**Obstacle-avoiding robot car for school robotics labs**

**Who and why**
- School labs run sets of these cars all year and repair them from their own budget.
- Pupils program the car to drive forward, notice a wall and turn away. They must see and reach the boards and wiring.

**Must work with what labs already stock**
- Controller: Uno R3 pattern, 68.6 x 53.3 mm, 5.5 x 2.1 mm power jack.
- Ranging module: HC-SR04, 45 x 20 mm, two 16 mm cans 26 mm apart.
- Batteries: 6F22 zinc-carbon, 9 V, 48.5 x 26.5 x 17.5 mm.

**Targets**
- Fits a storage tray 190 mm long, 150 mm wide and 125 mm high, wiring included.
- At most 500 g with batteries.
- At least 0.5 m/s on a smooth floor; climbs a 1 in 10 ramp.
- Notices a wall 300 mm ahead and turns on the spot.
- Runs a 40-minute lesson on one set of batteries.
- Takes a hand leaning on top with 50 N.
- Jammed wheels do no harm to the electronics.
- A full-speed run into a wall leaves it fit for use.

**Upkeep**
- Pupils change batteries without tools.
- Staff replace any broken part with a screwdriver, a small spanner and pliers.

**Environment**
- Dry classrooms, 10 to 40 °C, hard floors.

**Volume, cost and maker**
- 3,000 a year.
- Works cost of 15 US dollars or less, with batteries.
- The maker is a small school-kit workshop. It can pay for three machined tools at most, recovered over three years, and assembles by hand at a bench.

## Design

**What the lesson asks of the car**

The batteries, boards and motors settle the mass at about 420 g: batteries with snaps 118 g, gearmotors with clamps 74, wheels 44, decks 42, boards 40, sensor head with bumper 25, caster 22, and fasteners, switch and wiring 55. That is 30 g over my own budget of 390 g, but under the limit of 500 g.

On a 1 in 10 ramp, with 5% rolling resistance, the car needs 0.15 x 0.42 x 9.81 = 0.62 N. On 70 mm wheels that is 0.011 N m at each of two wheels. The structure's worst case is the leaning hand. With 50 N beside the centreline, just ahead of the axle, the nearer wheel carries about 31 N, its share of the car included.

**Turning on the spot without a steering gear**

A steered axle needs linkage and room to turn. Two driven wheels and a ball caster turn the car about its axle by running the wheels against each other. The caster is 99 mm ahead of the axle and carries about a third of the weight.

A servo could sweep the sensor instead, but the car can already turn it. The cost aim decides for a fixed sensor.

**Why two decks**

A single deck could hold everything, but each motor bracket would then stand up from it alone. The wheel's 31 N acts 28.5 mm outboard of the bracket, which makes 880 N mm. Across the bracket's 25 mm width, a 2 mm board would see 880 / (25 x 2² / 6) = 53 MPa, and MDF breaks at around 30.

With a second deck above, the same moment becomes a push and a pull of 880 / 24.3 = 36 N in the planes of the boards. The motors and one battery lie between the decks. The boards, the switch and two batteries lie on top, in view.

Laying the third battery flat behind the other two would lengthen the car by at least 22 mm, to 203 mm, past the tray. Stacking it on one of them would bury that one. A third deck would add 26 mm of height, to about 137 mm, also too much.

The gap is 24 mm. The gearbox is 22.5 mm high, and its bolt heads span 17.5 + 5.6 = 23.1 mm.

**Decks and bracket from sheet**

The decks are laser-cut from 2 mm MDF, 144 x 103 mm. Dry classrooms allow it, and it needs none of the three tools. Steel decks 1 mm thick would bring the car to about 595 g.

Five brass standoffs hold the gap. Three of them are screwed from below only, so no screw is trapped under a board.

**Driving the wheels**

I buy 48:1 gearmotors, which cost far less than a gear train of our own. The L-shaped type has its motor parallel to the axle, pointing inboard, and reaches only about 32 mm ahead of the axle, solder tags included. A straight one would reach about 53 mm ahead and run into the lower battery, which begins at 46 mm.

On these batteries each wheel runs free at about 187 rpm, or 0.69 m/s. It has 0.02 N m rated torque and 0.03 N m peak, against the ramp's 0.011. A 120:1 gear would climb better but run at only 0.27 m/s.

The shaft's outer plastic bearing sees about 69 N under the hand load. Over 5.6 x 8.9 mm that is 1.4 MPa. The nylon shaft is weakest at its flats: a hand over one battery bends it with 42 x 9 / 10.2 = 37 MPa, so it needs a load test.

A stamped clamp of 1.2 mm steel holds each gearbox. It is screwed to the lower deck, bears the upper deck on its shoulders and enters it with a tenon, which pushes inboard on the deck without play.

The wheels are moulded in ABS and pressed onto the shaft's flats. The tyres are moulded rubber. Clamp die, wheel mould and tyre mould use up the three tools; 18,000 of each piece in three years have to pay for them, which isn't costed yet.

**A stalled motor and a cheap driver chip**

One L293D drives both motors at 0.6 A a channel. I specify a 12 ohm winding. Jammed on zinc-carbon batteries, both motors draw (9 - 0.35 - 2) / 26 = 0.26 A each. A 6 ohm winding on stiffer alkaline batteries would draw about 0.8 A. Resettable fuses are to guard the supply and each motor, but aren't in the model yet.

Two batteries feed the motors, each through its own diode, so neither charges the other. A single battery would give 0.017 N m at the start instead of 0.03, and drain twice as fast. The third battery feeds the controller, so a sagging motor supply does not reset it. One two-pole rocker cuts both supplies.

**Where the sensor looks**

Between the decks, at 35 mm, a 15° beam would meet the floor after 35 / tan 7.5° = 266 mm, inside the 300 mm at which the car must react. At 66.5 mm it meets the floor after 505 mm.

The module is clamped between two 3 mm acrylic plates. The front one stands on an acrylic foot, with two tabs through it, drawn down by a screw and a captive nut. Its back lies against the noses of both decks, which aim it. All three plates are laser-cut, so a lab can replace one cheaply.

The bumper is a strip of self-adhesive sponge rubber, 53 mm wide, 10 high and 20 thick. It sits on the front plate, right before the upper deck's nose, and reaches 11 mm ahead of the cans. The plate is as wide as the nose there, so a push goes straight into the deck. The strip's top is 5.5 mm below the cans, and even a 30° beam drops only 11 x tan 15° = 3 mm before it has passed.

**Leads and boards**

The controller lies crosswise, so its power plug leaves at the side and clear of the sensor. Motor leads rise through a hole on each side of the upper deck. The motor supply comes up through a slot between the two boards. Eight jumpers link the boards and the sensor.

Foam tape 3 mm thick holds both boards. The controller's longest solder lugs are 2.4 mm.

**Assembly and repair**

1. Bolt the gearmotors to their clamps, and the clamps loosely to the lower deck.
2. Fit the caster, whose front screw stands up through the deck. Screw on the standoffs, and drop the foot and a washer over that front screw.
3. Fit the sensor head, stick on the bumper and screw down the tapped spacer that clamps the foot. Lower the upper deck onto the tenons. Press the clamps in against it and tighten their screws from below, with a spanner on the nuts from behind. Then fix the deck with three screws.
4. Fit the switch, boards, batteries, jumpers and wheels.

Batteries sit on hook and loop. The lower one has only an 8 mm strip, so a fingertip can push it out sideways. Lifting the upper two uncovers the rear deck screws.

**Check against the brief**

- **Tray:** met in 190 x 150 x 125 mm; 181 mm long, about 134 wide over the plug's lead and 111 high over the wires.
- **Mass:** met, about 420 g.
- **Speed:** met by calculation on fresh batteries only, about 0.6 m/s with rolling drag against 0.5. Some 0.7 V less uses that up, so the speed late in a lesson is to be measured.
- **Ramp:** met, 0.011 N m needed against 0.02 rated.
- **Wall at 300 mm:** to be tested. With a 30° beam the floor enters at 248 mm, and a rough floor may echo. If it does, the sensor must be tilted up by about 3°.
- **Turning on the spot:** met; the bumper's corners swing 148 mm from the axle, and the wall is 446 mm from it. There are no encoders, so the angle is timed and not measured.
- **40-minute lesson:** to be tested. On paper the motor pair gives 0.7 Ah / 0.18 A = 3.9 h and the controller's battery 0.35 / 0.1 = 3.5 h, but zinc-carbon batteries lose much of their capacity at these currents. If time or speed falls short, the buyer must be asked to allow alkaline ones.
- **50 N hand:** to be tested. I estimate 10 MPa in the MDF. A hand right over one of the upper batteries puts some 42 N on that wheel instead of 31, which makes 10 x 42 / 31 = 14 MPa, against about 30. A tenon with 0.2 mm of play would add some 20 MPa while it takes that up, and so pass the board's strength. The clamps' screw holes therefore leave them 0.3 mm each way, to be pressed in against the deck before they are tightened. This makes the deck harder to fit.
- **Jammed wheels:** currents met, 0.26 A each, 0.33 A with only one wheel jammed, or 0.46 A at most on alkaline batteries, against 0.6 A. The chip's temperature is to be tested.
- **Wall at full speed:** met by calculation; the sponge is to be tested. Without a bumper, a 50 N push on the sensor head would give an estimated 100 MPa in a front plate on a bare stem, and acrylic breaks near 70. The car brings at most 0.42 x 0.69² / 2 = 0.10 J. I specify a sponge that gives a quarter of its thickness at 0.05 MPa, so the strip has 0.05 x 530 / 5 = 5.3 N/mm. It stops the car in about 6 mm with 33 N, and could take 0.32 J before the cans touch. The sensor head's own mass then pulls on its plate with only about 2 N.
- **Batteries without tools:** met for the upper two. The lower one needs a push of 14 to 20 N by a finger some 50 mm in from the right, which is to be tested with pupils.
- **Hand-tool repair:** missed in part. The switch, its diodes, the battery snaps and the power plug need a soldering iron. They need screw or push-on connectors, which adds cost; which ones fit between the decks, and how their leads then run, is to be worked out. Spare motors come with their leads soldered on, which also adds cost, and the driver board's screw terminals take them. The three deck screws are slotted, with heads 1.8 mm high. The 2.4 mm heads of the other screws would not fit in the 2 mm under the batteries, and low button heads would need a hex key.
- **Boards and wiring in reach:** met for the boards and jumpers, open on top; the leads between the decks are to be tried by pupils.
- **10 to 40 °C:** not shown; the jammed chip is to be tested at 40 °C and the batteries at 10 °C.
- **Interfaces:** met; controller 68.6 x 53.3 mm, plug 5.5 x 2.1, 16.6 mm holes 26 apart for the 16 mm cans, batteries 48.5 x 26.5 x 17.5.
- **Tools:** met, three machined.
- **Cost:** not costed. The fixed sensor, MDF, bought gearmotors and single driver chip serve it. Parts and bench time must be priced against 15 dollars before release.

The model that follows still has soldered leads at the switch, diodes, snaps and plug. They hold up its release, since they miss a target of the brief.

design.py (build123d, millimetres) builds the pieces and their assembly, and ends with product, the parts list, where each made piece names the folder of its shop programs. Its other words: bodies: what moves as one, the first standing still; joins: how the copies of a body hold; joints: a tree, each at 0 in the pose drawn; holds_by: the pair that keeps a setting, or hand, or load; rolls: how it runs on the floor; cables: drawn only; order: each copy with the way it comes from, and how far; show: about six seconds of the product at work; along: threaded on before the wire is fixed; yearly: how many are made in a year; spec: the ratings, loads, sizes and flows of such a product; drives: what moves each axis. Part 1 of 2:

FILE: design.py
"""Two-deck obstacle-avoiding robot car. It faces -x; the axle lies over the origin."""
import math

from build123d import *


# Wheels
WHEEL_D = 70
WHEEL_W = 8
TRACK = 117
AXLE_Z = WHEEL_D / 2
WHEEL_TURN = 46
RIM_R, RIM_W = 28.3, 8.4
RIM_WALL = 1.6
RIM_BEAD, RIM_BEAD_W = 0.25, 0.4  # keeps the tyre on
WEB_FACE = 1.5  # from the tyre's middle plane
WEB_T, WHEEL_BLEND = 2.2, 0.8
WEB_R = 24.3
DISH_TOP = 3
DOME_R, DOME_TOP_R = 9, 6.5
EYE_D, EYE_SINK_D, EYE_SINK = 2.2, 5.4, 1.2
HUB_D, HUB_L = 8.6, 8
CRUSH, CRUSH_W = 0.1, 0.6  # ribs in the hub that the shaft flattens
WHEEL_HOLE_D = 6
WHEEL_HOLES = [(17, 6), (7, 14)]  # each in all four quadrants
TREAD_RIBS = 34
TREAD_DEPTH, TREAD_GROOVE_R = 0.8, 3.8
TYRE_STRETCH = 1.2  # on the bore's diameter

# Decks
DECK_T = 2
DECK_GAP = 24
LOWER_TOP = AXLE_Z - DECK_GAP / 2
UPPER_TOP = LOWER_TOP + DECK_GAP + DECK_T
LOWER_UNDER = LOWER_TOP - DECK_T
NOSE_X, TAIL_X, STEP_X = -123, 21, -61.5
NOSE_HALF, FRONT_HALF, REAR_HALF = 26.5, 48, 51.5
LOWER_SHOULDER_X, UPPER_SHOULDER_X = -95.5, -98.5  # where the chamfers end
SLOT_X, SLOT_Y, SLOT_L, SLOT_W = -96, 34, 11.5, 3.2
LEAD_HOLE_X, LEAD_HOLE_Y, LEAD_HOLE_D = -52, 26.5, 5.5
FEED_X, FEED_L, FEED_W = -47.5, 11, 4  # slot for the supply leads
HEAD_NOTCH_D = 7  # clears the upright's screw
M3_HOLE, M3_CUT = 3.2, 3.4  # ISO 273: fine where punched, medium where laser-cut
SPACER_D = 6
NOSE_POST = (-113, 0)
MIDDLE_STANDOFFS = [(-80, 0), (-7.5, -16), (-7.5, 16)]  # they bear the deck under the boards, and are screwed from below only
TAIL_STANDOFFS = [(16.5, -42), (16.5, 42)]  # their upper screws lie free once the batteries are lifted
STANDOFFS = MIDDLE_STANDOFFS + TAIL_STANDOFFS
DECK_SCREWS = [NOSE_POST, *TAIL_STANDOFFS]
STANDOFF_THREAD = 8  # from each end
NOSE_WASHER_D = 18

# Caster
CASTER_PCD = 28
CASTER_X = NOSE_POST[0] + CASTER_PCD / 2
CASTER_POSTS = [(CASTER_X + CASTER_PCD / 2 * math.cos(math.radians(a)), CASTER_PCD / 2 * math.sin(math.radians(a))) for a in (180, 300, 60)]
POST_L, POST_AF = 12, 5.5
CASTER_Z = LOWER_UNDER - POST_L
BALL_D, CASTER_T = 12.7, 1

# Sensor bracket
ACRYLIC_T = 3
BRACKET_X = NOSE_X - ACRYLIC_T  # the upright's front; its back lies on the noses of both decks, which aim it
SCREW_X = BRACKET_X + ACRYLIC_T / 2
FOOT_FRONT, FOOT_BACK, FOOT_W, FOOT_R = -130.5, -106, 33, 2
FOOT_TOP = LOWER_TOP + ACRYLIC_T
SPACER_L = DECK_GAP - ACRYLIC_T - DECK_T  # on the foot and the nose washer
SENSOR_Z = 66.5
HEAD_W, HEAD_H, HEAD_R = 62, 26, 12
STEM_W = 18
STEM_R = ACRYLIC_T / 2  # under the head, where a sharp laser-cut corner would crack
TAB_W, TAB_L, TAB_PLAY = 4, 4.8, 0.4  # through the foot, and down the lower deck's nose
T_SLOT_L, NUT_SEAT, NUT_SLOT_W, NUT_SLOT_H = 12.5, 6, 5.8, 2.7
CAN_HOLE_D = 16.6
WINDOW_W, WINDOW_TOP = 14, 9.7
CRYSTAL_PLAY = 0.3  # the window's lower half follows the crystal
HEAD_SCREW_PITCH = 52
NOTCH_W, NOTCH_DEPTH = 15, 7
BUMPER_L, BUMPER_H = 20, 10  # sponge, which stops the car before the cans touch
BUMPER_Y = UPPER_TOP - DECK_T / 2 - SENSOR_Z  # from the sensor's middle to that of the upper deck's nose

# HC-SR04 ultrasonic module
SENSOR_L, SENSOR_H = 45, 20
CAN_D, CAN_L, CAN_PITCH = 16, 12, 26
CAN_LIP, CAN_BEAD, CAN_BEAD_L, GRILLE_PITCH = 1.6, 0.15, 0.8, 0.9
CRYSTAL_L, CRYSTAL_W, CRYSTAL_H, CRYSTAL_Y = 10, 3.8, 3.4, -7.3
PCB_T = 1.6
CHIP_H = 1.6
SENSOR_PIN_Y, SENSOR_PIN_BACK, SENSOR_PLUG_Y = 8.5, 5.4, 11
PITCH, PIN = 2.54, 0.64  # 0.1 inch headers
CONTACT_GRIP = 0.03  # how much narrower a sprung contact is than its pin
JUMPER_L, JUMPER_W, JUMPER_PIN = 14, 2.5, 6

# BO gear motor, L-shaped, 48:1, bought whole; z runs outward from its inboard face, x rearward
BOX_FRONT, BOX_REAR, BOX_H = -30.5, 11.5, 22.5
BOX_T = 18
BOX_FACE_Y = 48
BOX_IN_Y = BOX_FACE_Y - BOX_T
BOX_SPLIT = BOX_T / 2
BOX_FRONT_R, BOX_REAR_R = 1, 2.5
DRAFT, SEAT_DRAFT = 1, 0.6
BOLT_X, BOLT_PITCH, BOLT_HOLE = 8, 17.5, 3.1
CASE_SCREW_X, CASE_SCREW_PITCH, CASE_SCREW_D, CASE_SCREW_L = -19.5, 15.5, 2.2, 16
COLLAR_D, COLLAR_L = 8.6, 1.5
NECK_L, NECK_WALL, NECK_GAP = 7, 1.2, 7
LUG_Z, LUG_L, LUG_W, LUG_H = -3, 3, 3, 0.8
STRAP_T, STRAP_W, STRAP_TIP = 1.1, 8, -0.3
GEAR_D, GEAR_W, END_PLAY = 17, 3, 0.15  # the output gear
SHAFT_D, SHAFT_FLATS, SHAFT_OUT = 5.4, 3.7, 9
SHAFT_BORE = 1.7
JOURNAL_D, BEARING_D = 5.6, 5.68  # a plain bearing in each shell
PRESS = 0.02  # on the diameter
LEAD_IN = 0.3

# Its size 130 motor
MOTOR_X = -20.75
MOTOR_D, MOTOR_FLATS, MOTOR_L, MOTOR_CAP = 20.1, 15.1, 25, 5
MOTOR_TAIL_D, MOTOR_TAIL_L = 9, 2
TAG_Y, TAG_Z, TAG_OUT, TAG_W, TAG_T = 5.2, -22, 3.5, 2, 0.4

# Motor clamp
# It stands between both decks, which take the wheel's tilting moment as a push and a pull in their own planes.
CLAMP_T, CLAMP_R, CLAMP_W = 1.2, 1.2, 25
CLAMP_FOOT_W, CLAMP_FOOT_L, CLAMP_HOLE_Y, CLAMP_CORNER = 8, 11, 6.5, 1.5
CLAMP_TONGUE_W, CLAMP_TONGUE_Z, CLAMP_RELIEF = 6.4, 0.2, 3
TENON_W, TENON_H, TENON_LEAD, TENON_PLAY = 10, 1.8, 0.8, 0.2  # in the upper deck
MORTISE_W = DECK_T
MORTISE_Y = BOX_IN_Y - CLAMP_T + MORTISE_W / 2  # the tenon bears on its inboard side, without play
CLAMP_HOLE_X = (CLAMP_W - CLAMP_FOOT_W) / 2
CLAMP_BOLTS_Z = [(DECK_GAP + way * BOLT_PITCH) / 2 for way in (-1, 1)]
CLAMP_SCREWS = [(BOLT_X + a * CLAMP_HOLE_X, side * (BOX_IN_Y - CLAMP_HOLE_Y)) for side in (-1, 1) for a in (-1, 1)]

# The pads under the batteries are hook and loop, so that flat ones can be changed
PATCH, PATCH_T = 25, 2
STRIP_W = 8  # under the lower battery, which a fingertip pushes out with 14 to 20 N
HOOK_BASE, HOOK_H, HOOK_STEM, HOOK_BARB, HOOK_ROWS = 0.6, 0.7, 0.5, 0.3, 5  # the base with its adhesive

# Foam tape, which lies between the boards' solder tails and is thicker than they are long
TAPE_T = 3
CONTROLLER_PAD, DRIVER_PAD = (20, 10), (28, 5)
CONTROLLER_PADS = [(17.5, 17), (22, 34), (51, 27), (51, 42)]  # in the controller's frame
DRIVER_PAD_X, DRIVER_PAD_Y = -21, 8.5

# IEC 6F22 batteries and their snaps
CELL_W, CELL_T, CELL_L, CELL_CASE, CELL_R = 26.5, 17.5, 48.5, 46.2, 3
STUD_PITCH, STUD_D, STUD_SOCKET_D = 12.7, 5.8, 8.6
END_PLATE_SINK, END_PLATE_T = 0.5, 1.2
END_PLATES_Z = (END_PLATE_SINK, CELL_CASE - END_PLATE_SINK - END_PLATE_T)
RIVET_D, RIVET_L, RIVET_HEAD_D = 3, 1.2, 5  # of the studs
BATTERY_STUD_L = CELL_L - CELL_CASE + END_PLATE_SINK
SNAP_L, SNAP_W, SNAP_T, SNAP_Z = 29, 16.5, 3, 49
SNAP_RIM, SNAP_RIM_T = 0.8, 1.3  # the cover's welded edge
SEAM_W, SEAM_DEPTH = 0.4, 0.2  # of the jackets and the USB shell
SNAP_STUD_L = 2.5
MOTOR_CELL_X, MOTOR_CELL_Y = -21, 37  # base of the upper two
MOTOR_CELL_Z = UPPER_TOP + PATCH_T + CELL_T / 2
LOGIC_CELL_X, LOGIC_CELL_Y = -59.5, -2.5  # base of the lower one
LOGIC_CELL_Z = LOWER_TOP + PATCH_T + CELL_T / 2
PAD_ALONG, STRIP_ALONG = 20, 25.5  # from a battery's base to the middle of its square or strip

# Uno R3; its own x runs from the sockets' edge, its y from the power header's edge
UNO_L, UNO_W = 68.58, 53.34
UNO_AT = (-51.4, -25.7, UPPER_TOP + TAPE_T + PCB_T)
UNO_HOLES = [(13.97, 2.54), (15.24, 50.8), (66.04, 7.62), (66.04, 35.56)]
UNO_HEADERS = [(27.94, 2.54, 8), (50.8, 2.54, 6), (18.8, 50.8, 10), (45.72, 50.8, 8)]  # first way, row, ways
UNO_PINS = {"5V": (38.1, 2.54), "GND1": (40.64, 2.54), "GND2": (43.18, 2.54), "VIN": (45.72, 2.54), "A0": (50.8, 2.54), "A1": (53.34, 2.54),
            "D7": (45.72, 50.8), "D6": (48.26, 50.8), "D5": (50.8, 50.8), "D4": (53.34, 50.8)}
UNO_ICSP = [(64.9, 27.94, 2, 3), (18.3, 46.2, 3, 2)]
UNO_CHIP, UNO_RESET, UNO_CAPS = (46.36, 16.38), (6.35, 49.53), [(18.3, 9.1), (25.4, 9.1)]
UNO_CRYSTAL, UNO_SPARE = (18.8, 26.2), (18.3, 41.3)
UNO_LUGS = [(3.7, 32.1), (3.7, 44.1), (5.8, 7.62), (11.8, 7.62), (8.8, 2.9)]  # of the USB socket and the jack
TAIL_D, TAIL_L, UNO_LUG_D, UNO_LUG_L = 1.8, 1.5, 3, 2.4  # solder joints under the board
SOCKET_H = 8.5
USB_Y, USB_OUT, USB_L, USB_W, USB_H = 38.1, 6.35, 16.2, 12, 10.9  # USB-B
USB_SEAM_X, USB_PINS_X = 6, 7.4
JACK_Y, JACK_OUT, JACK_L, JACK_W, JACK_H, JACK_AXIS = 7.62, 1.9, 14.2, 9, 11, 6.5
BARREL_D, BARREL_BORE, BARREL_IN, BARREL_OUT = 5.5, 2.1, 9, 1.5  # 5.5 x 2.1 DC plug
GRIP_D, GRIP_L, RELIEF_L = 9.6, 22, 13

# Driver board; places from its middle
DRIVER_L, DRIVER_W = 39, 41
DRIVER_AT = (-24, 0, UPPER_TOP + TAPE_T)
DRIVER_HOLE_D, DRIVER_HOLE_PITCH = 3, (33, 35)
DRIVER_CHIP = (5.5, 0)
SUPPLY_BLOCK = (-15, 2)
MOTOR_BLOCK_X, MOTOR_BLOCK_Y = 7, 13.5
INPUT_X, INPUT_Y = -4, 15
BLOCK_PITCH, BLOCK_FRONT, BLOCK_BACK, BLOCK_H, BLOCK_WIRE_Z = 5, 4, 3.6, 10, 3.6  # 5.00 mm screw terminals
DIP_ROWS, LEAD_L, BLOCK_PIN_L, CAGE_W = 7.62, 3, 3.8, 3.8
BLOCK_DRILL, HEADER_DRILL, DIP_DRILL = 1.3, 1, 0.8

# Rocker switch 21 x 15
SWITCH_X = 8.5
SWITCH_L, SWITCH_W, SWITCH_RIM, SWITCH_DEPTH, SWITCH_TILT = 21, 15, 2, 12.5, 10
SWITCH_CUT_L, SWITCH_CUT_W = 19.4, 13  # 19.2 x 13, and 0.2 longer in a 2 mm panel
SWITCH_TAB_W, SWITCH_TAB_L, SWITCH_TAB_T, SWITCH_TAB_PITCH, SWITCH_POLES = 3.7, 7.5, 0.8, 7, 6.8
LOGIC_POLE_X, MOTOR_POLE_X = SWITCH_X - SWITCH_POLES / 2, SWITCH_X + SWITCH_POLES / 2
TAB_Z = UPPER_TOP - SWITCH_DEPTH - SWITCH_TAB_L + 3  # where the leads are soldered

# DO-41 diodes in the motor batteries' leads
DIODE_D, DIODE_L, DIODE_WIRE, DIODE_LEAD, DIODE_BEND = 2.7, 5.2, 0.8, 3, 1.5
DIODE_X, DIODE_LEG = 17, 6.5
SHRINK_WALL, SHRINK_L = 0.3, 12

NUT_H, LOCK_NUT_H, WASHER_T = 2.4, 4, 0.5
UP = (Align.CENTER, Align.CENTER, Align.MIN)
DOWN = (Align.CENTER, Align.CENTER, Align.MAX)


def row(count, pitch):
    return [(k - (count - 1) / 2) * pitch for k in range(count)]


# Decks

def deck_outline(shoulder_x):
    """Chamfered nose, a rounded step in each side, and a slot on either side."""
    step = REAR_HALF - FRONT_HALF
    with BuildSketch() as outline:
        with BuildLine():
            Polyline((NOSE_X, 0), (NOSE_X, NOSE_HALF), (shoulder_x, FRONT_HALF), (STEP_X - step, FRONT_HALF))
            RadiusArc((STEP_X - step, FRONT_HALF), (STEP_X, REAR_HALF), -step)
            Polyline((STEP_X, REAR_HALF), (TAIL_X, REAR_HALF), (TAIL_X, 0))
            mirror(about=Plane.XZ)
        make_face()
        with Locations((SLOT_X, SLOT_Y), (SLOT_X, -SLOT_Y)):
            SlotOverall(SLOT_L, SLOT_W, mode=Mode.SUBTRACT)
    return outline.sketch


def make_lower_deck():
    with BuildPart() as deck:
        extrude(deck_outline(LOWER_SHOULDER_X), DECK_T, dir=(0, 0, 1))
        with Locations(*STANDOFFS, *CASTER_POSTS, *CLAMP_SCREWS):
            Hole(M3_CUT / 2)
        with Locations((SCREW_X, 0)):
            Hole(HEAD_NOTCH_D / 2)
    return deck.part


def make_upper_deck():
    with BuildPart() as deck:
        extrude(deck_outline(UPPER_SHOULDER_X), DECK_T, dir=(0, 0, 1))
        with Locations(*DECK_SCREWS):
            Hole(M3_CUT / 2)
        with Locations((LEAD_HOLE_X, LEAD_HOLE_Y), (LEAD_HOLE_X, -LEAD_HOLE_Y)):
            Hole(LEAD_HOLE_D / 2)
        with BuildSketch():
            with Locations((FEED_X, 0)):
                SlotOverall(FEED_L, FEED_W, rotation=90)
            with Locations((SWITCH_X, 0)):
                Rectangle(SWITCH_CUT_W, SWITCH_CUT_L)
            with Locations((BOLT_X, MORTISE_Y), (BOLT_X, -MORTISE_Y)):  # for the clamps' tenons
                Rectangle(TENON_W + 2 * TENON_PLAY, MORTISE_W)
        extrude(amount=DECK_T, mode=Mode.SUBTRACT)
    return deck.part


def make_nose_washer():
    with BuildPart() as washer:
        Cylinder(NOSE_WASHER_D / 2, DECK_T, align=UP)
        Hole(M3_CUT / 2)
    return washer.part


# Sensor bracket; the plates lie flat, with the sensor's middle at their origin

def make_bracket_foot():
    """Its origin is the upright's screw."""
    with BuildPart() as foot:
        with BuildSketch():
            with Locations(((FOOT_FRONT + FOOT_BACK) / 2 - SCREW_X, 0)):
                RectangleRounded(FOOT_BACK - FOOT_FRONT, FOOT_W, FOOT_R)
            with GridLocations(0, STEM_W - TAB_W, 1, 2):
                Rectangle(ACRYLIC_T + TAB_PLAY, TAB_W + TAB_PLAY, mode=Mode.SUBTRACT)
        extrude(amount=ACRYLIC_T)
        with Locations((0, 0), (NOSE_POST[0] - SCREW_X, 0)):
            Hole(M3_CUT / 2)
    return foot.part


def make_upright():
    base, low = FOOT_TOP - SENSOR_Z, BUMPER_Y - BUMPER_H / 2
    with BuildPart() as upright:
        with BuildSketch() as outline:
            RectangleRounded(HEAD_W, HEAD_H, HEAD_R)
            Rectangle(STEM_W, -base, align=(Align.CENTER, Align.MAX))
            Rectangle(2 * NOSE_HALF, -low, align=(Align.CENTER, Align.MAX))  # backs the bumper, and lies on the upper deck's nose
            fillet([outline.vertices().sort_by_distance((x, low))[0] for x in row(2, STEM_W)], STEM_R)
            with Locations((0, base)):
                with GridLocations(STEM_W - TAB_W, 0, 2, 1):
                    Rectangle(TAB_W, TAB_L, align=(Align.CENTER, Align.MAX))
                Rectangle(M3_CUT, T_SLOT_L, align=(Align.CENTER, Align.MIN), mode=Mode.SUBTRACT)
            with Locations((0, base + NUT_SEAT)):
                Rectangle(NUT_SLOT_W, NUT_SLOT_H, align=(Align.CENTER, Align.MIN), mode=Mode.SUBTRACT)
            Rectangle(WINDOW_W, WINDOW_TOP, align=(Align.CENTER, Align.MIN), mode=Mode.SUBTRACT)  # clears the header's solder
            Rectangle(CRYSTAL_L + 2 * CRYSTAL_PLAY, -CRYSTAL_Y, align=(Align.CENTER, Align.MAX), mode=Mode.SUBTRACT)
            with Locations((0, CRYSTAL_Y)):
                SlotOverall(CRYSTAL_L + 2 * CRYSTAL_PLAY, CRYSTAL_W + 2 * CRYSTAL_PLAY, mode=Mode.SUBTRACT)
        extrude(amount=ACRYLIC_T)
        with GridLocations(CAN_PITCH, 0, 2, 1):
            Hole(CAN_HOLE_D / 2)
        with GridLocations(HEAD_SCREW_PITCH, 0, 2, 1):
            Hole(M3_CUT / 2)
    return upright.part


def make_back_plate():
    with BuildPart() as plate:
        with BuildSketch():
            RectangleRounded(HEAD_W, HEAD_H, HEAD_R)
            with Locations((0, HEAD_H / 2)):
                Rectangle(NOTCH_W, 2 * NOTCH_DEPTH, mode=Mode.SUBTRACT)  # for the header
        extrude(amount=ACRYLIC_T)
        with GridLocations(HEAD_SCREW_PITCH, 0, 2, 1):
            Hole(M3_CUT / 2)
    return plate.part


def make_bumper():
    with BuildPart() as bumper:
        Box(2 * NOSE_HALF, BUMPER_H, BUMPER_L, align=UP)
    return bumper.part


# Wheels; z runs outward from the tyre's middle plane

def two_flats(d, flats):
    with BuildSketch() as outline:
        Circle(d / 2)
        Rectangle(flats, d, mode=Mode.INTERSECT)
    return outline.sketch


def rim_seat(r, width):
    """The tyre's seat from the outer face to the inner, with its bead."""
    outer = [(r - 0.12, width / 2), (r, RIM_BEAD_W), (r + RIM_BEAD, RIM_BEAD_W / 2)]
    return outer + [(x, -z) for x, z in outer[::-1]]


def make_wheel():
    half, inside, lean = RIM_W / 2, RIM_R - RIM_WALL, 0.15
    back, under_dome = WEB_FACE - WEB_T, DISH_TOP - WEB_T
    with BuildPart() as wheel:
        with BuildSketch(Plane.XZ) as section:
            eye = [(0, DISH_TOP - EYE_SINK), (EYE_SINK_D / 2 - lean, DISH_TOP - EYE_SINK), (EYE_SINK_D / 2, DISH_TOP)]
            face = [(DOME_TOP_R, DISH_TOP), (DOME_R, WEB_FACE), (WEB_R, WEB_FACE), (inside, DISH_TOP)]
            rim = [(inside + lean / 2, half), *rim_seat(RIM_R, RIM_W), (inside + lean, -half)]
            rear = [(inside, back), (DOME_R - 0.5, back), (DOME_TOP_R - 0.5, under_dome), (HUB_D / 2, under_dome)]
            Polygon(*eye, *face, *rim, *rear, (HUB_D / 2 - 1.5 * lean, -HUB_L), (0, -HUB_L), align=None)
            fillet([section.vertices().sort_by_distance(corner)[0] for corner in face + rear], WHEEL_BLEND)
        revolve(axis=Axis.Z)
        with BuildSketch(Plane.XY.offset(-SHAFT_OUT)):
            add(two_flats(SHAFT_D - PRESS, SHAFT_FLATS - PRESS))
            with GridLocations(SHAFT_FLATS + CRUSH_W - 2 * CRUSH, SHAFT_D / 2.5, 2, 2):
                Circle(CRUSH_W / 2, mode=Mode.SUBTRACT)
            with GridLocations(0, SHAFT_D + CRUSH_W - 2 * CRUSH, 1, 2):
                Circle(CRUSH_W / 2, mode=Mode.SUBTRACT)
        extrude(amount=SHAFT_OUT, taper=SEAT_DRAFT, mode=Mode.SUBTRACT)
        with BuildSketch(Plane.XY.offset(-HUB_L)):  # lead-in
            add(two_flats(SHAFT_D + 2 * LEAD_IN, SHAFT_FLATS + 2 * LEAD_IN))
        extrude(amount=1, taper=30, mode=Mode.SUBTRACT)
        Hole(EYE_D / 2)
        for along, across in WHEEL_HOLES:
            with GridLocations(2 * along, 2 * across, 2, 2):
                Hole(WHEEL_HOLE_D / 2)
    return wheel.part


def make_tyre():
    with BuildPart() as tyre:
        with BuildSketch(Plane.XZ) as section:
            Polygon(*rim_seat(RIM_R - TYRE_STRETCH / 2, WHEEL_W), (WHEEL_D / 2, -WHEEL_W / 2), (WHEEL_D / 2, WHEEL_W / 2), align=None)
            fillet(section.vertices().group_by(Axis.X)[-1], 0.5)
        revolve(axis=Axis.Z)
        with PolarLocations(WHEEL_D / 2 - TREAD_DEPTH + TREAD_GROOVE_R, TREAD_RIBS, start_angle=180 / TREAD_RIBS - 90 - WHEEL_TURN):
            Cylinder(TREAD_GROOVE_R, 2 * WHEEL_W, mode=Mode.SUBTRACT)
    return tyre.part


# Motor clamp

def make_motor_clamp():
    """The upright's outer face is y = 0; the feet lie on z = 0 and point to +y. Its shoulders bear the upper deck."""
    half, inner, top = CLAMP_W / 2, CLAMP_W / 2 - CLAMP_FOOT_W, DECK_GAP + TENON_H
    with BuildPart() as clamp:
        with BuildSketch(Plane.YZ) as section:
            Polygon((0, 0), (CLAMP_FOOT_L, 0), (CLAMP_FOOT_L, CLAMP_T), (CLAMP_T, CLAMP_T), (CLAMP_T, top), (0, top), align=None)
            fillet(section.vertices().sort_by_distance((CLAMP_T, CLAMP_T))[0], CLAMP_R)
            fillet(section.vertices().sort_by_distance((0, 0))[0], CLAMP_R + CLAMP_T)
        extrude(amount=half, both=True)
        with BuildSketch(Plane.XZ) as face:
            side = [(inner, CLAMP_RELIEF), (inner, 0), (half, 0), (half, DECK_GAP), (TENON_W / 2, DECK_GAP), (TENON_W / 2, top)]
            Polygon(*side, *[(-x, z) for x, z in side[::-1]], align=None)
            chamfer(face.vertices().group_by(Axis.Y)[-1], TENON_LEAD)
        extrude(amount=-CLAMP_FOOT_L, mode=Mode.INTERSECT)
        chamfer(clamp.edges().filter_by(Axis.Z).group_by(Axis.Y)[-1], CLAMP_CORNER)
        with Locations((0, 0, CLAMP_TONGUE_Z)):  # the tongue for the lower bolt stays straight
            Box(CLAMP_TONGUE_W, CLAMP_T, CLAMP_RELIEF, align=(Align.CENTER, Align.MIN, Align.MIN))
        with Locations(*[Plane.XZ.shift_origin((0, 0, z)) for z in CLAMP_BOLTS_Z]):
            Hole(M3_HOLE / 2)
        with Locations((CLAMP_HOLE_X, CLAMP_HOLE_Y), (-CLAMP_HOLE_X, CLAMP_HOLE_Y)):
            Hole(M3_HOLE / 2, 2 * CLAMP_T)
    return clamp.part


# Driver board and foam tape

def make_driver_board():
    with BuildPart() as board:
        Box(DRIVER_L, DRIVER_W, PCB_T, align=UP)
        with GridLocations(*DRIVER_HOLE_PITCH, 2, 2):
            Hole(DRIVER_HOLE_D / 2)
        with Locations(DRIVER_CHIP), GridLocations(PITCH, DIP_ROWS, 8, 2):
            Hole(DIP_DRILL / 2)
        with Locations(SUPPLY_BLOCK), GridLocations(0, BLOCK_PITCH, 1, 3):
            Hole(BLOCK_DRILL / 2)
        with Locations((MOTOR_BLOCK_X, 0)), GridLocations(BLOCK_PITCH, 2 * MOTOR_BLOCK_Y, 2, 2):
            Hole(BLOCK_DRILL / 2)
        with Locations((INPUT_X, 0)), GridLocations(PITCH, 2 * INPUT_Y, 3, 2):
            Hole(HEADER_DRILL / 2)
    return board.part


def foam_pad(length, width):
    with BuildPart() as pad:
        with BuildSketch():
            RectangleRounded(length, width, 1)
        extrude(amount=TAPE_T)
    return pad.part


def make_controller_pad():
    return foam_pad(*CONTROLLER_PAD)


def make_driver_pad():
    return foam_pad(*DRIVER_PAD)


# Bought: the gear motor, with its output shaft on the z axis. Its four spur stages and the motor's rotor are inside the unit

def pair(x, pitch, z=0):
    return [(x, pitch / 2, z), (x, -pitch / 2, z)]


def half_case(way):
    """The half from the parting toward way, with the holes that both halves share."""
    with BuildPart() as case:
        with BuildSketch(Plane.XY.offset(BOX_SPLIT)) as outline:
            with Locations(((BOX_FRONT + BOX_REAR) / 2, 0)):
                Rectangle(BOX_REAR - BOX_FRONT, BOX_H)
            fillet(outline.vertices().group_by(Axis.X)[0], BOX_FRONT_R)
            fillet(outline.vertices().group_by(Axis.X)[-1], BOX_REAR_R)
        extrude(amount=way * BOX_SPLIT, taper=DRAFT)
        with Locations(*pair(BOLT_X, BOLT_PITCH, BOX_T)):
            Hole(BOLT_HOLE / 2, BOX_T)
        with Locations(*pair(CASE_SCREW_X, CASE_SCREW_PITCH, BOX_T)):
            Hole(CASE_SCREW_D / 2, CASE_SCREW_L + 0.5)
        with Locations((0, 0, BOX_SPLIT)):  # room for the output gear
            Cylinder(GEAR_D / 2 + 0.5, GEAR_W + 2 * END_PLAY, mode=Mode.SUBTRACT)
    return case.part


def make_inner_shell():
    flat = MOTOR_FLATS / 2 + NECK_WALL
    with BuildPart() as shell:
        add(half_case(-1))
        with BuildSketch():  # two cheeks that take the motor by its flats
            with Locations((MOTOR_X, 0)):
                add(two_flats(MOTOR_D + 2 * NECK_WALL, 2 * flat))
                add(two_flats(MOTOR_D, MOTOR_FLATS), mode=Mode.SUBTRACT)
                Rectangle(NECK_GAP, 2 * BOX_H, mode=Mode.SUBTRACT)
        extrude(amount=NECK_L, dir=(0, 0, -1))
        with BuildSketch(Plane.XZ.shift_origin((MOTOR_X, 0, 0))):  # lugs for the strap
            Polygon((flat - 0.5, LUG_Z), (flat - 0.5, LUG_Z - LUG_L), (flat, LUG_Z - LUG_L), (flat + LUG_H, LUG_Z - 1), (flat + LUG_H, LUG_Z), align=None)
            mirror(about=Plane.YZ)
        extrude(amount=LUG_W / 2, both=True)
        Hole(BEARING_D / 2)
    return shell.part


def make_outer_shell():
    with BuildPart() as shell:
        add(half_case(1))
        with Locations((0, 0, BOX_T)):
            Cylinder(COLLAR_D / 2, COLLAR_L, align=UP)
        Hole(BEARING_D / 2)
    return shell.part


def make_output_gear():
    """The shaft runs in both shells."""
    shoulder = BOX_T + COLLAR_L
    with BuildPart() as gear:
        with Locations((0, 0, shoulder)):
            Cylinder(JOURNAL_D / 2, shoulder - 1, align=DOWN)
        with Locations((0, 0, BOX_SPLIT)):
            Cylinder(GEAR_D / 2, GEAR_W)
        with BuildSketch(Plane.XY.offset(shoulder)):
            add(two_flats(SHAFT_D, SHAFT_FLATS))
        extrude(amount=SHAFT_OUT, taper=SEAT_DRAFT)
        chamfer(gear.edges().group_by(Axis.Z)[-1], LEAD_IN)
        with Locations((0, 0, shoulder + SHAFT_OUT)):
            Hole(SHAFT_BORE / 2, SHAFT_OUT)
    return gear.part


def make_strap():
    """Its origin is the middle of the motor's face."""
    flat, back = MOTOR_FLATS / 2 + NECK_WALL, -MOTOR_L - MOTOR_TAIL_L
    with BuildPart() as strap:
        with BuildSketch(Plane.XZ) as side:
            for grow, mode in ((STRAP_T, Mode.ADD), (0, Mode.SUBTRACT)):
                leg = [(flat + grow, STRAP_TIP), (flat + grow, -NECK_L), (MOTOR_FLATS / 2 + grow, back - grow)]
                Polygon(*leg, *[(-x, z) for x, z in leg[::-1]], align=None, mode=mode)
            fillet(side.vertices().group_by(Axis.Y)[0], 2 + STRAP_T)
            fillet(side.vertices().filter_by_position(Axis.Y, back - 0.1, back + 0.1), 2)
        extrude(amount=STRAP_W / 2, both=True)
        with Locations((0, 0, LUG_Z)):  # windows for the lugs
            Box(2 * MOTOR_D, LUG_W + 0.4, LUG_L + 0.4, align=DOWN, mode=Mode.SUBTRACT)
    return strap.part


def make_motor_can():
    with BuildPart() as can:
        extrude(two_flats(MOTOR_D, MOTOR_FLATS), MOTOR_L - MOTOR_CAP, dir=(0, 0, -1))
        fillet(can.edges().group_by(Axis.Z)[-1], 0.8)
    return can.part


def make_motor_cap():
    with BuildPart() as cap:
        with BuildSketch(Plane.XY.offset(-MOTOR_L)):
            add(two_flats(MOTOR_D, MOTOR_FLATS))
        extrude(amount=MOTOR_CAP)
        fillet(cap.edges().group_by(Axis.Z)[0], 1)
        with Locations((0, 0, -MOTOR_L)):
            Cylinder(MOTOR_TAIL_D / 2, MOTOR_TAIL_L, align=DOWN)  # holds the rear bush
    return cap.part


def make_motor_brushes():
    """Their two solder tags, where they leave the cap."""
    with BuildPart() as tags:
        with Locations(*pair(-(MOTOR_FLATS + TAG_OUT) / 2, 2 * TAG_Y, TAG_Z)):
            Box(TAG_OUT, TAG_T, TAG_W)
    return tags.part


# Bought: the caster, with its flange's top on z = 0

def make_caster_cup():
    centre = BALL_D / 2 - CASTER_Z
    with BuildPart() as cup:
        with BuildSketch() as flange:
            RegularPolygon(CASTER_PCD / 2 + 8, 3, rotation=180)
            fillet(flange.vertices(), 4)
        extrude(amount=-CASTER_T)
        with BuildSketch(Plane.XZ.shift_origin((0, 0, centre))):  # dome, and the lip below the ball's middle
            Circle(BALL_D / 2 + 0.1 + CASTER_T)
            with Locations((0, -BALL_D / 4)):
                Rectangle(BALL_D, BALL_D, align=Align.MIN, mode=Mode.INTERSECT)
        revolve(axis=Axis.Z)
        with Locations((0, 0, centre)):
            Sphere(BALL_D / 2 + 0.1, rotation=(0, 0, 90), mode=Mode.SUBTRACT)
        with PolarLocations(CASTER_PCD / 2, 3, start_angle=180):
            Hole(M3_HOLE / 2)
    return cup.part


def make_caster_ball():
    with BuildPart() as ball:
        Sphere(BALL_D / 2)
    return ball.part


# Bought: the ultrasonic module, with its board's front on z = 0 and its header up

def make_sensor_board():
    with BuildPart() as board:
        Box(SENSOR_L, SENSOR_H, PCB_T, align=DOWN)
        with GridLocations(SENSOR_L - 4, SENSOR_H - 3.5, 2, 2):
            Hole(1)
    return board.part


def make_sensor_cans():
    """The two transducer cans, the crystal and the header's four separate pins, as one piece"""
    with BuildPart() as cans:
        with GridLocations(CAN_PITCH, 0, 2, 1):
            Cylinder(CAN_D / 2, CAN_L, align=UP)
        fillet(cans.edges().group_by(Axis.Z)[-1], 0.5)
        with GridLocations(CAN_PITCH, 0, 2, 1):  # the rolled bead at each can's foot
            Cylinder(CAN_D / 2 + CAN_BEAD, CAN_BEAD_L, align=UP)
        with Locations((0, 0, CAN_L)), GridLocations(CAN_PITCH, 0, 2, 1):
            Hole(CAN_D / 2 - CAN_LIP, 1)
        with BuildSketch():
            with Locations((0, CRYSTAL_Y)):
                SlotOverall(CRYSTAL_L, CRYSTAL_W)
        extrude(amount=CRYSTAL_H)
        with Locations(*[(x, SENSOR_PIN_Y) for x in row(4, PITCH)]):
            Cone(0.8, 0.3, 1.2, align=UP)
        with Locations(*[(x, SENSOR_PIN_Y - PIN / 2, -SENSOR_PIN_BACK) for x in row(4, PITCH)]):
            Box(PIN, SENSOR_PLUG_Y + JUMPER_PIN - SENSOR_PIN_Y, PIN, align=(Align.CENTER, Align.MIN, Align.CENTER))
            Box(PIN, PIN, SENSOR_PIN_BACK - PCB_T - PITCH, align=(Align.CENTER, Align.MIN, Align.MIN))
    return cans.part


def make_sensor_parts():
    """The cans' grilles, three chips on the back and the header's bar."""
    with BuildPart() as parts:
        with Locations((0, 0, CAN_L - 1)), GridLocations(CAN_PITCH, 0, 2, 1):
            Cylinder(CAN_D / 2 - CAN_LIP, 0.6, align=UP)
        with Locations((0, 0, CAN_L - 0.4)), GridLocations(0, GRILLE_PITCH, 1, 13):  # the weave of the mesh
            Box(SENSOR_L, GRILLE_PITCH / 3, 0.3, mode=Mode.SUBTRACT)
        with Locations((0, 0, -PCB_T)):
            with GridLocations(32, 0, 2, 1):
                Box(4, 9, CHIP_H, align=DOWN)
            with Locations((0, -3)):
                Box(9, 4, CHIP_H, align=DOWN)
            with Locations((0, SENSOR_PIN_Y)):
                Box(4 * PITCH, PITCH, PITCH, align=DOWN)
    return parts.part


# Bought: chips in sockets, terminals and headers, each standing on z = 0

def dip_body(pins):
    length = pins / 2 * PITCH
    with BuildPart() as body:
        Box(length, 10, 4, align=UP)
        with Locations((0, 0, 4)):
            Box(length - 1, 6.4, 3.8, align=UP)
        chamfer(body.edges().group_by(Axis.Z)[-1], 0.4)
        with Locations((0.5 - length / 2, 0, 7.8)):
            Hole(1, 0.8)  # notch at pin 1
    return body.part


def dip_legs(pins):
    with BuildPart() as legs:
        with Locations((0, 0, 4)), GridLocations(PITCH, 7.2, pins // 2, 2):
            Box(1.3, 0.8, 2.2, align=UP)
    return legs.part


def make_driver_chip():
    return dip_body(16)


def make_driver_chip_legs():
    with BuildPart() as legs:
        add(dip_legs(16))
        with GridLocations(PITCH, DIP_ROWS, 8, 2):
            Box(0.5, 0.3, LEAD_L, align=DOWN)
    return legs.part


def block_housing(poles):
    """The wires enter from -y."""
    with BuildPart() as housing:
        with BuildSketch(Plane.YZ):
            Polygon((-BLOCK_FRONT, 0), (BLOCK_BACK, 0), (BLOCK_BACK, 6.6), (BLOCK_BACK - 0.9, 6.6), (BLOCK_BACK - 1.2, BLOCK_H), (1.5 - BLOCK_FRONT, BLOCK_H), (-BLOCK_FRONT, 6.6), align=None)
        extrude(amount=poles * BLOCK_PITCH / 2, both=True)
        with Locations((poles * BLOCK_PITCH / 2, BLOCK_BACK - 1.3)):  # the rib and groove by which blocks are ganged
            Box(1, 1.2, 6, align=UP)
        with Locations((-poles * BLOCK_PITCH / 2, BLOCK_BACK - 1.3)):
            Box(0.8, 1.2, 6, align=UP, mode=Mode.SUBTRACT)
        with GridLocations(BLOCK_PITCH, 0, poles, 1):
            with Locations((0, -BLOCK_FRONT, 1)):
                Box(CAGE_W, BLOCK_FRONT + 2.2, 5.2, align=(Align.CENTER, Align.MIN, Align.MIN), mode=Mode.SUBTRACT)
            with Locations((0, 0, BLOCK_H)):
                Hole(1.8, 4)
            Hole(0.5, 1)
    return housing.part


def make_terminal_cage():
    """One way's cage, with its solder pin and its slotted screw."""
    with BuildPart() as cage:
        with Locations((0, 0, BLOCK_WIRE_Z)):
            Box(CAGE_W, 4.4, 5.2)
            Box(3, 4.4, 3.2, mode=Mode.SUBTRACT)
        with Locations((0, 0, 1)):
            Cylinder(0.5, BLOCK_PIN_L + 1, align=DOWN)
        with Locations((0, 0, 6.2)):
            Cylinder(1.7, 2.2, align=UP)
        with Locations((0, 0, 8.4)):
            Box(4, 0.6, 1.2, mode=Mode.SUBTRACT)
    return cage.part


def make_supply_terminal():
    return block_housing(3)


def make_motor_terminal():
    return block_housing(2)


def make_input_header():
    with BuildPart() as bar:
        Box(3 * PITCH, PITCH, PITCH, align=UP)
        with GridLocations(PITCH, 0, 3, 1):
            Box(PIN, PIN, PITCH, align=UP, mode=Mode.SUBTRACT)
    return bar.part


def make_input_pin():
    with BuildPart() as pin:
        with Locations((0, 0, -LEAD_L)):
            Box(PIN, PIN, LEAD_L + PITCH + JUMPER_PIN, align=UP)
    return pin.part


def jumper_shell():
    with BuildPart() as shell:
        Box(JUMPER_W, JUMPER_W, JUMPER_L, align=UP)
        chamfer(shell.edges().filter_by(Axis.Z), 0.2)
        with Locations((0, 0, JUMPER_L)):
            Box(1.7, 1.7, 3, align=DOWN, mode=Mode.SUBTRACT)  # the wire's crimp
        with Locations((0, JUMPER_W / 2, 4)):
            Box(1.2, 0.8, 2, mode=Mode.SUBTRACT)  # window of the contact's latch
    return shell.part


def make_jumper_socket():
    with BuildPart() as socket:
        add(jumper_shell())
        Box(PIN - CONTACT_GRIP, PIN, JUMPER_PIN + 1, align=UP, mode=Mode.SUBTRACT)
    return socket.part


def make_jumper_plug():
    with BuildPart() as plug:
        add(jumper_shell())
        Box(PIN, PIN, JUMPER_PIN, align=DOWN)
    return plug.part


# Bought: the controller, with its board's top on z = 0

def make_controller_board():
    with BuildPart() as board:
        with BuildSketch():
            ear = UNO_L - PITCH
            Polygon((0, 0), (ear, 0), (ear, 2.54), (UNO_L, 5.08), (UNO_L, 37.85), (ear, 40.39), (ear, 51.82), (ear - 1.52, UNO_W), (0, UNO_W), align=None)
        extrude(amount=-PCB_T)
        with Locations(*UNO_HOLES):
            Hole(M3_HOLE / 2)
        with Locations(UNO_SPARE), GridLocations(PITCH, PITCH, 2, 2):  # for a header that isn't fitted
            Hole(HEADER_DRILL / 2)
    return board.part


def make_controller_parts():
    """Headers, the jack, the processor in its socket and the small chips."""
    with BuildPart() as parts:
        for first, y, ways in UNO_HEADERS:
            with Locations((first + (ways - 1) * PITCH / 2, y)):
                Box(ways * PITCH, PITCH, SOCKET_H, align=UP)
                with Locations((0, 0, SOCKET_H)), GridLocations(PITCH, 0, ways, 1):
                    Box(PIN - CONTACT_GRIP, PIN, JUMPER_PIN + 0.5, align=DOWN, mode=Mode.SUBTRACT)
                    Box(1.3, 1.3, 0.5, align=DOWN, mode=Mode.SUBTRACT)
        with Locations(Location(UNO_CHIP, 180)):
            add(dip_body(28))
        with Locations((*UNO_CHIP, 7.8)), GridLocations(7 * PITCH, 0, 2, 1):
            Hole(1.1, 0.15)  # ejector marks
        with BuildSketch(Plane.YZ.shift_origin((0, JACK_Y, 0)).offset(-JACK_OUT)):
            Rectangle(JACK_W, JACK_AXIS, align=(Align.CENTER, Align.MIN))
            with Locations((0, JACK_AXIS)):
                Circle(JACK_W / 2 - 0.4)
        extrude(amount=JACK_L)
        with Locations((-JACK_OUT, JACK_Y)):
            Box(3.5, JACK_W, JACK_H, align=(Align.MIN, Align.CENTER, Align.MIN))
        with Locations((1.75 - JACK_OUT, JACK_Y, JACK_H)):  # the sunk top of the jack's flange
            Box(1.9, JACK_W - 2, 2 * SEAM_DEPTH, mode=Mode.SUBTRACT)
        with Locations(Plane(origin=(-JACK_OUT, JACK_Y, JACK_AXIS), z_dir=(-1, 0, 0))):
            CounterBoreHole((BARREL_D - CONTACT_GRIP) / 2, BARREL_D / 2 + 0.4, 1, BARREL_IN)
        for x, y, along, across in UNO_ICSP:
            with Locations((x, y)):
                Box(along * PITCH, across * PITCH, PITCH, align=UP)
        for x, y, length, width, height in ((7.9, 17.4, 3.5, 6.5, 1.6), (20, 34.5, 5, 5, 1), (19.5, 19.5, 3, 3, 1), (22.5, 14.2, 3, 1.6, 1.1), (18.3, 2.3, 4.4, 2.6, 2),
                                            (9.5, 25, 1.4, 3, 1), (28.5, 24, 1.6, 3.2, 0.6), (28.5, 39.2, 1.6, 3.2, 0.6), (59, 33, 1.6, 3.2, 0.6),
                                            (28.5, 27.4, 3.4, 1.6, 1), (28.5, 30.6, 1.8, 0.9, 0.8), (42, 24.9, 3.2, 1.3, 1), (60.6, 28, 1.2, 3.4, 1), (26.3, 14.9, 1.8, 0.9, 0.8),
                                            (19.9, 15.1, 0.9, 1.8, 0.8), (13.1, 45.9, 1.2, 3.4, 1), (7.1, 45.3, 3.2, 1.2, 1)):
            with Locations((x, y)):
                Box(length, width, height, align=UP)
        with Locations(UNO_RESET):
            Box(6, 6, 2, align=UP)
        with Locations(*UNO_CAPS):
            Box(6.6, 6.6, 1, align=UP)
    return parts.part


def controller_tails():
    """The soldered pins and lugs under the board"""
    groups = [((first + (ways - 1) * PITCH / 2, y), (PITCH, 0, ways, 1)) for first, y, ways in UNO_HEADERS]
    groups += [((x, y), (PITCH, PITCH, along, across)) for x, y, along, across in UNO_ICSP]
    groups += [(UNO_CHIP, (PITCH, DIP_ROWS, 14, 2)), (UNO_CRYSTAL, (4.88, 0, 2, 1)), ((USB_PINS_X, USB_Y), (2, 2.5, 2, 2))]
    with BuildPart() as tails:
        for middle, grid in groups:
            with Locations((*middle, -PCB_T)), GridLocations(*grid):
                Cone(PIN / 2, TAIL_D / 2, TAIL_L, align=DOWN)
        with Locations(*[(x, y, -PCB_T) for x, y in UNO_LUGS]):
            Cone(UNO_LUG_D / 4, UNO_LUG_D / 2, UNO_LUG_L, align=DOWN)
    return tails.part


def make_controller_metal():
    """USB shell, capacitor cans, crystal, pins, legs and solder tails."""
    with BuildPart() as metal:
        with Locations((-USB_OUT, USB_Y)):
            Box(USB_L, USB_W, USB_H, align=(Align.MIN, Align.CENTER, Align.MIN))
        fillet(metal.edges().filter_by(Axis.X).group_by(Axis.Z)[-1], 0.5)
        with BuildSketch(Plane.YZ.shift_origin((0, USB_Y, USB_H / 2)).offset(-USB_OUT)) as mouth:
            Rectangle(8.45, 7.8)
            chamfer(mouth.vertices().group_by(Axis.Y)[-1], 1.4)
        extrude(amount=9, mode=Mode.SUBTRACT)
        with BuildSketch(Plane.YZ.shift_origin((0, USB_Y, USB_H / 2)).offset(USB_SEAM_X)):  # where the rear cover laps the shell
            Rectangle(USB_W + 1, USB_H + 1)
            RectangleRounded(USB_W - 2 * SEAM_DEPTH, USB_H - 2 * SEAM_DEPTH, 0.5, mode=Mode.SUBTRACT)
        extrude(amount=SEAM_W, mode=Mode.SUBTRACT)
        with Locations(*[(x, y, 1) for x, y in UNO_CAPS]):
            Cylinder(3.15, 4.6, align=UP)
        with BuildSketch():
            with Locations(UNO_CRYSTAL):
                SlotOverall(11, 4.4)
        extrude(amount=3.4)
        with Locations(UNO_CHIP):
            add(dip_legs(28))
        for x, y, along, across in UNO_ICSP:
            with Locations((x, y, PITCH)), GridLocations(PITCH, PITCH, along, across):
                Box(PIN, PIN, JUMPER_PIN, align=UP)
        with Locations((*UNO_RESET, 2)):
            Box(6, 6, 0.4, align=UP)
        with Locations((4.9, 17.4)):
            Box(2.5, 3.2, 0.6, align=UP)  # the regulator's tab
        with Locations((11, 17.4)), GridLocations(0, 2.3, 1, 3):
            Box(2.4, 0.8, 0.6, align=UP)
        with Locations((4.5, 26)):
            Box(3.2, 4.6, 1, align=UP)  # USB fuse
        with Locations((1.9, 49.5)), GridLocations(0, 2.3, 1, 3):
            Box(1.8, 0.9, 0.5, align=UP)
        add(controller_tails())
    return metal.part


def make_controller_inserts():
    """The USB socket's tongue and the four lamps."""
    with BuildPart() as inserts:
        with Locations((1 - USB_OUT, USB_Y, USB_H / 2)):
            Box(8, 5.6, 3.2, align=(Align.MIN, Align.CENTER, Align.CENTER))
        with Locations((0.3 - USB_OUT, USB_Y, USB_H / 2 - 3.9)):
            Box(8.7, 8.4, 0.4, align=(Align.MIN, Align.CENTER, Align.MIN))
        with Locations((28.5, 42), (28.5, 35.6), (28.5, 33.3), (59, 36.5)):
            Box(2.6, 1.3, 0.8, align=UP)
    return inserts.part


def make_controller_button():
    with BuildPart() as button:
        with Locations((*UNO_RESET, 2.4)):
            Cylinder(1.6, 0.9, align=UP)
    return button.part


# Bought: the barrel plug, with the jack's face on z = 0

def make_plug_barrel():
    with BuildPart() as barrel:
        with Locations((0, 0, -BARREL_IN)):
            Cylinder(BARREL_D / 2, BARREL_IN + BARREL_OUT, align=UP)
            chamfer(barrel.edges().group_by(Axis.Z)[0], LEAD_IN)
            Hole(BARREL_BORE / 2, BARREL_IN)
        with Locations((0, 0, BARREL_OUT)):
            Cylinder(3.4, 1, align=DOWN)
    return barrel.part


def make_plug_grip():
    neck = BARREL_OUT + GRIP_L
    with BuildPart() as grip:
        with Locations((0, 0, BARREL_OUT)):
            Cylinder(GRIP_D / 2, GRIP_L, align=UP)
        fillet(grip.edges().filter_by(GeomType.CIRCLE), 0.8)
        with BuildSketch(Plane.XZ):  # finger grooves
            with Locations((GRIP_D / 2, neck - 10)), GridLocations(0, 1.3, 1, 5):
                Rectangle(0.5, 0.5)
        revolve(axis=Axis.Z, mode=Mode.SUBTRACT)
        for z, side, r in ((neck - 1, 8.2, 3), (neck + RELIEF_L, 6.4, 1.5)):  # slotted strain relief
            with BuildSketch(Plane.XY.offset(z)):
                RectangleRounded(side, side, r)
        loft()
        with Locations(*[(0, y, neck + RELIEF_L / 2 - 0.8 + z) for z in row(4, 3) for y in (-3.4, 3.4)]):
            Box(GRIP_D, 4, 1.1, mode=Mode.SUBTRACT)
        with BuildSketch(Plane.XY.offset(neck)):
            SlotOverall(4.6, 3.4)
        extrude(amount=RELIEF_L, mode=Mode.SUBTRACT)
    return grip.part


# Bought: a battery standing on z = 0, and its snap

def make_battery():
    with BuildPart() as jacket:
        with BuildSketch():
            RectangleRounded(CELL_W, CELL_T, CELL_R)
        extrude(amount=CELL_CASE)
        fillet(jacket.edges().group_by(Axis.Z)[0] + jacket.edges().group_by(Axis.Z)[-1], 0.7)
        with BuildSketch(Plane.XY, Plane.XY.offset(CELL_CASE)):  # the jacket is rolled in over both end plates
            RectangleRounded(CELL_W - 3, CELL_T - 3, CELL_R - 1)
        extrude(amount=END_PLATE_SINK, both=True, mode=Mode.SUBTRACT)
        with Locations((CELL_W / 2, 0)):  # the jacket's seam, on the plus side
            Box(2 * SEAM_DEPTH, SEAM_W, CELL_CASE, align=UP, mode=Mode.SUBTRACT)
        for z in END_PLATES_Z:
            add(end_plate(z), mode=Mode.SUBTRACT)
    return jacket.part


def rivet():
    with BuildPart() as tail:
        Cylinder(RIVET_D / 2, RIVET_L, align=DOWN)
        with Locations((0, 0, -RIVET_L)):
            Cylinder(RIVET_HEAD_D / 2, RIVET_L / 2, align=UP)
    return tail.part


def end_plate(z):
    with BuildPart() as plate:
        with BuildSketch(Plane.XY.offset(z)):
            RectangleRounded(CELL_W - 1.5, CELL_T - 1.5, CELL_R - 0.5)
        extrude(amount=END_PLATE_T)
    return plate.part


def make_battery_base():
    return end_plate(END_PLATES_Z[0])


def make_battery_top():
    with BuildPart() as top:
        add(end_plate(END_PLATES_Z[1]))
        with Locations((0, 0, CELL_CASE - END_PLATE_SINK)), GridLocations(STUD_PITCH, 0, 2, 1):
            add(rivet(), mode=Mode.SUBTRACT)
    return top.part


def press_stud(hollow, length):
    """Either half of a 9 V press stud, standing on z = 0 with its rivet below."""
    with BuildPart() as stud:
        Cylinder((STUD_SOCKET_D if hollow else STUD_D) / 2, length, align=UP)
        add(rivet())
        if hollow:
            with Locations((0, 0, length)):
                Hole((STUD_D - CONTACT_GRIP) / 2, length - 0.3)
    return stud.part


def make_battery_plus():
    return press_stud(False, BATTERY_STUD_L)


def make_battery_minus():
    return press_stud(True, BATTERY_STUD_L)


def make_snap_plus():
    return press_stud(True, SNAP_STUD_L)


def make_snap_minus():
    return press_stud(False, SNAP_STUD_L)


def hook_tape(width):
    with BuildPart() as tape:
        with BuildSketch(Plane.XZ):
            Rectangle(PATCH, HOOK_BASE, align=(Align.CENTER, Align.MIN))
            with Locations((0, HOOK_BASE + HOOK_H)), GridLocations(PATCH / HOOK_ROWS, 0, HOOK_ROWS, 1):
                Rectangle(HOOK_STEM, HOOK_H, align=(Align.CENTER, Align.MAX))
                Rectangle(HOOK_STEM + 2 * HOOK_BARB, HOOK_BARB, align=(Align.CENTER, Align.MAX))
        extrude(amount=width / 2, both=True)
    return tape.part


def loop_tape(width):
    with BuildPart() as tape:
        Box(PATCH, width, PATCH_T, align=UP)
        add(hook_tape(width), mode=Mode.SUBTRACT)
    return tape.part


def make_hook_square():
    return hook_tape(PATCH)


def make_loop_square():
    return loop_tape(PATCH)


def make_hook_strip():
    return hook_tape(STRIP_W)


def make_loop_strip():
    return loop_tape(STRIP_W)


def make_snap():
    pillow = SNAP_T - SNAP_RIM_T
    with BuildPart() as cover:
        with BuildSketch(Plane.XY.offset(SNAP_Z)):
            RectangleRounded(SNAP_L - 2 * SNAP_RIM, SNAP_W - 2 * SNAP_RIM, SNAP_W / 2 - SNAP_RIM - 0.5)
        extrude(amount=SNAP_T)
        fillet(cover.edges().group_by(Axis.Z)[-1], pillow - 0.1)
        with BuildSketch(Plane.XY.offset(SNAP_Z)):
            RectangleRounded(SNAP_L, SNAP_W, SNAP_W / 2 - 0.5)
        extrude(amount=SNAP_RIM_T)
        with Locations(Plane(origin=(0, 0, SNAP_Z), x_dir=(1, 0, 0), z_dir=(0, 0, -1))), GridLocations(STUD_PITCH, 0, 2, 1):
            add(rivet(), mode=Mode.SUBTRACT)
    return cover.part

# Bought: the rocker switch, with its rim on z = 0 and its off end at -x

def make_switch_body():
    length, width = SWITCH_CUT_L - 0.5, SWITCH_CUT_W - 0.3
    with BuildPart() as body:
        Box(SWITCH_L, SWITCH_W, SWITCH_RIM, align=UP)
        fillet(body.edges().filter_by(Axis.Z), 1)
        chamfer(body.edges().group_by(Axis.Z)[-1], 0.5)
        Box(length, width, SWITCH_DEPTH, align=DOWN)
        with BuildSketch(Plane.XZ):  # snap wedges
            Polygon((length / 2, -DECK_T), (length / 2, -8), (length / 2 + 0.7, -DECK_T - 0.3), (length / 2 + 0.7, -DECK_T), align=None)
            mirror(about=Plane.YZ)
        extrude(amount=3, both=True)
        with Locations((0, 0, -4.5)):
            Box(15.4, 10.4, SWITCH_DEPTH, align=UP, mode=Mode.SUBTRACT)
        with Locations((0, 0, SWITCH_RIM / 2)):
            Cylinder(0.65, width - 0.5, rotation=(90, 0, 0), mode=Mode.SUBTRACT)
        with Locations((0, 0, -SWITCH_DEPTH), (SWITCH_TAB_PITCH, 0, -SWITCH_DEPTH)), GridLocations(0, SWITCH_POLES, 1, 2):
            Box(SWITCH_TAB_T, SWITCH_TAB_W, SWITCH_TAB_L, align=DOWN)
    return body.part


def make_switch_rocker():
    """Its origin is its pivot."""
    with BuildPart() as rocker:
        with BuildSketch(Plane.XZ):
            Circle(7.5)
            with Locations((0, -2)):
                Rectangle(16, 10, align=(Align.CENTER, Align.MIN), mode=Mode.INTERSECT)
            with Locations((0, 23.2)):
                Circle(20, mode=Mode.SUBTRACT)  # hollow for the finger
        extrude(amount=5, both=True)
        Cylinder(0.6, SWITCH_CUT_W - 1, rotation=(90, 0, 0))
    return rocker.part


# Bought: a diode standing on z = 0 with its anode up, and its sleeve

def make_battery_diode():
    """Its cathode lead is bent toward -x."""
    with BuildPart() as diode:
        with BuildLine(Plane.XZ):
            FilletPolyline((0, DIODE_L + DIODE_LEAD), (0, -DIODE_LEAD), (-DIODE_LEG, -DIODE_LEAD), radius=DIODE_BEND)
        with BuildSketch(Plane.XY.offset(DIODE_L + DIODE_LEAD)):
            Circle(DIODE_WIRE / 2)
        sweep()
        Cylinder(DIODE_D / 2, DIODE_L, align=UP)
    return diode.part


def make_diode_sleeve():
    """Shrunk over the diode and the splice of its lead."""
    with BuildPart() as tube:
        Cylinder(DIODE_D / 2 + SHRINK_WALL, SHRINK_L, align=UP)
        Hole(DIODE_D / 2)
    return tube.part


# Bought: fasteners

def shank(d, length, point):
    with BuildPart() as rod:
        Cylinder(d / 2, length, align=DOWN)
        chamfer(rod.edges().group_by(Axis.Z)[0], point)
    return rod.part


def pan_screw(length, d=3, head_d=5.6, head_h=2.4):
    with BuildPart() as screw:
        Cylinder(head_d / 2, head_h, align=UP)
        fillet(screw.edges().group_by(Axis.Z)[-1], 0.55 * head_h)
        for turn in (0, 90):  # cross recess
            with BuildSketch(Plane.XZ.rotated((0, 0, turn))):
                Polygon((-0.3 * head_d, head_h), (0, 0.2 * head_h), (0.3 * head_d, head_h), align=None)
            extrude(amount=0.11 * d, both=True, mode=Mode.SUBTRACT)
        add(shank(d, length, 0.12 * d))
    return screw.part


def make_flange_screw():
    return pan_screw(5)


def make_short_screw():
    return pan_screw(6)


def make_bracket_screw():
    return pan_screw(14)


def make_clamp_screw():
    return pan_screw(8)


def make_motor_bolt():
    return pan_screw(25)


def make_case_screw():
    return pan_screw(CASE_SCREW_L, CASE_SCREW_D, 4.2, 1.8)


def make_deck_screw():
    """Slotted, with a head low enough to lie under the batteries."""
    with BuildPart() as screw:
        Cylinder(2.8, 1.8, align=UP)
        fillet(screw.edges().group_by(Axis.Z)[-1], 0.9)
        with Locations((0, 0, 1.8)):
            Box(6, 0.8, 1.4, mode=Mode.SUBTRACT)
        add(shank(3, 8, 0.36))
    return screw.part


def make_nose_screw():
    return pan_screw(30)


def tapped_hexagon(length, thread, turn=30):
    with BuildPart() as hexagon:
        Cylinder(3.2, length, align=UP)
        chamfer(hexagon.edges().filter_by(GeomType.CIRCLE), 0.4)
        with BuildSketch():
            RegularPolygon(POST_AF / 2, 6, major_radius=False, rotation=turn)
        extrude(amount=length, mode=Mode.INTERSECT)
        with Locations((0, 0, 0), (0, 0, length - thread)):
            Cylinder(1.5, thread, align=UP, mode=Mode.SUBTRACT)
    return hexagon.part


def make_nut():
    return tapped_hexagon(NUT_H, NUT_H, 0)


def make_lock_nut():
    with BuildPart() as nut:
        Cylinder(2.6, LOCK_NUT_H, align=UP)  # the collar round the nylon ring
        fillet(nut.edges().group_by(Axis.Z)[-1], 0.4)
        add(make_nut())
        Hole(1.5)
    return nut.part


def make_caster_post():
    return tapped_hexagon(POST_L, POST_L)


def make_standoff():
    return tapped_hexagon(DECK_GAP, STANDOFF_THREAD)


def sleeve(d, bore, length):
    with BuildPart() as tube:
        Cylinder(d / 2, length, align=UP)
        Hole(bore / 2)
    return tube.part


def make_washer():
    return sleeve(7, M3_HOLE, WASHER_T)


def make_nose_spacer():
    return sleeve(SPACER_D, 3, SPACER_L)


# Places. Of two alike, the first is on the robot's left (-y).

def at(x=0, y=0, z=0, turn=0):
    return Location((x, y, z), (0, 0, turn))


FLIP = Location((0, 0, 0), (180, 0, 0))
SIDES = (-1, 1)
GEARBOXES = [Location((0, side * BOX_IN_Y, AXLE_Z), (-90 * side, 0, 0)) for side in SIDES]
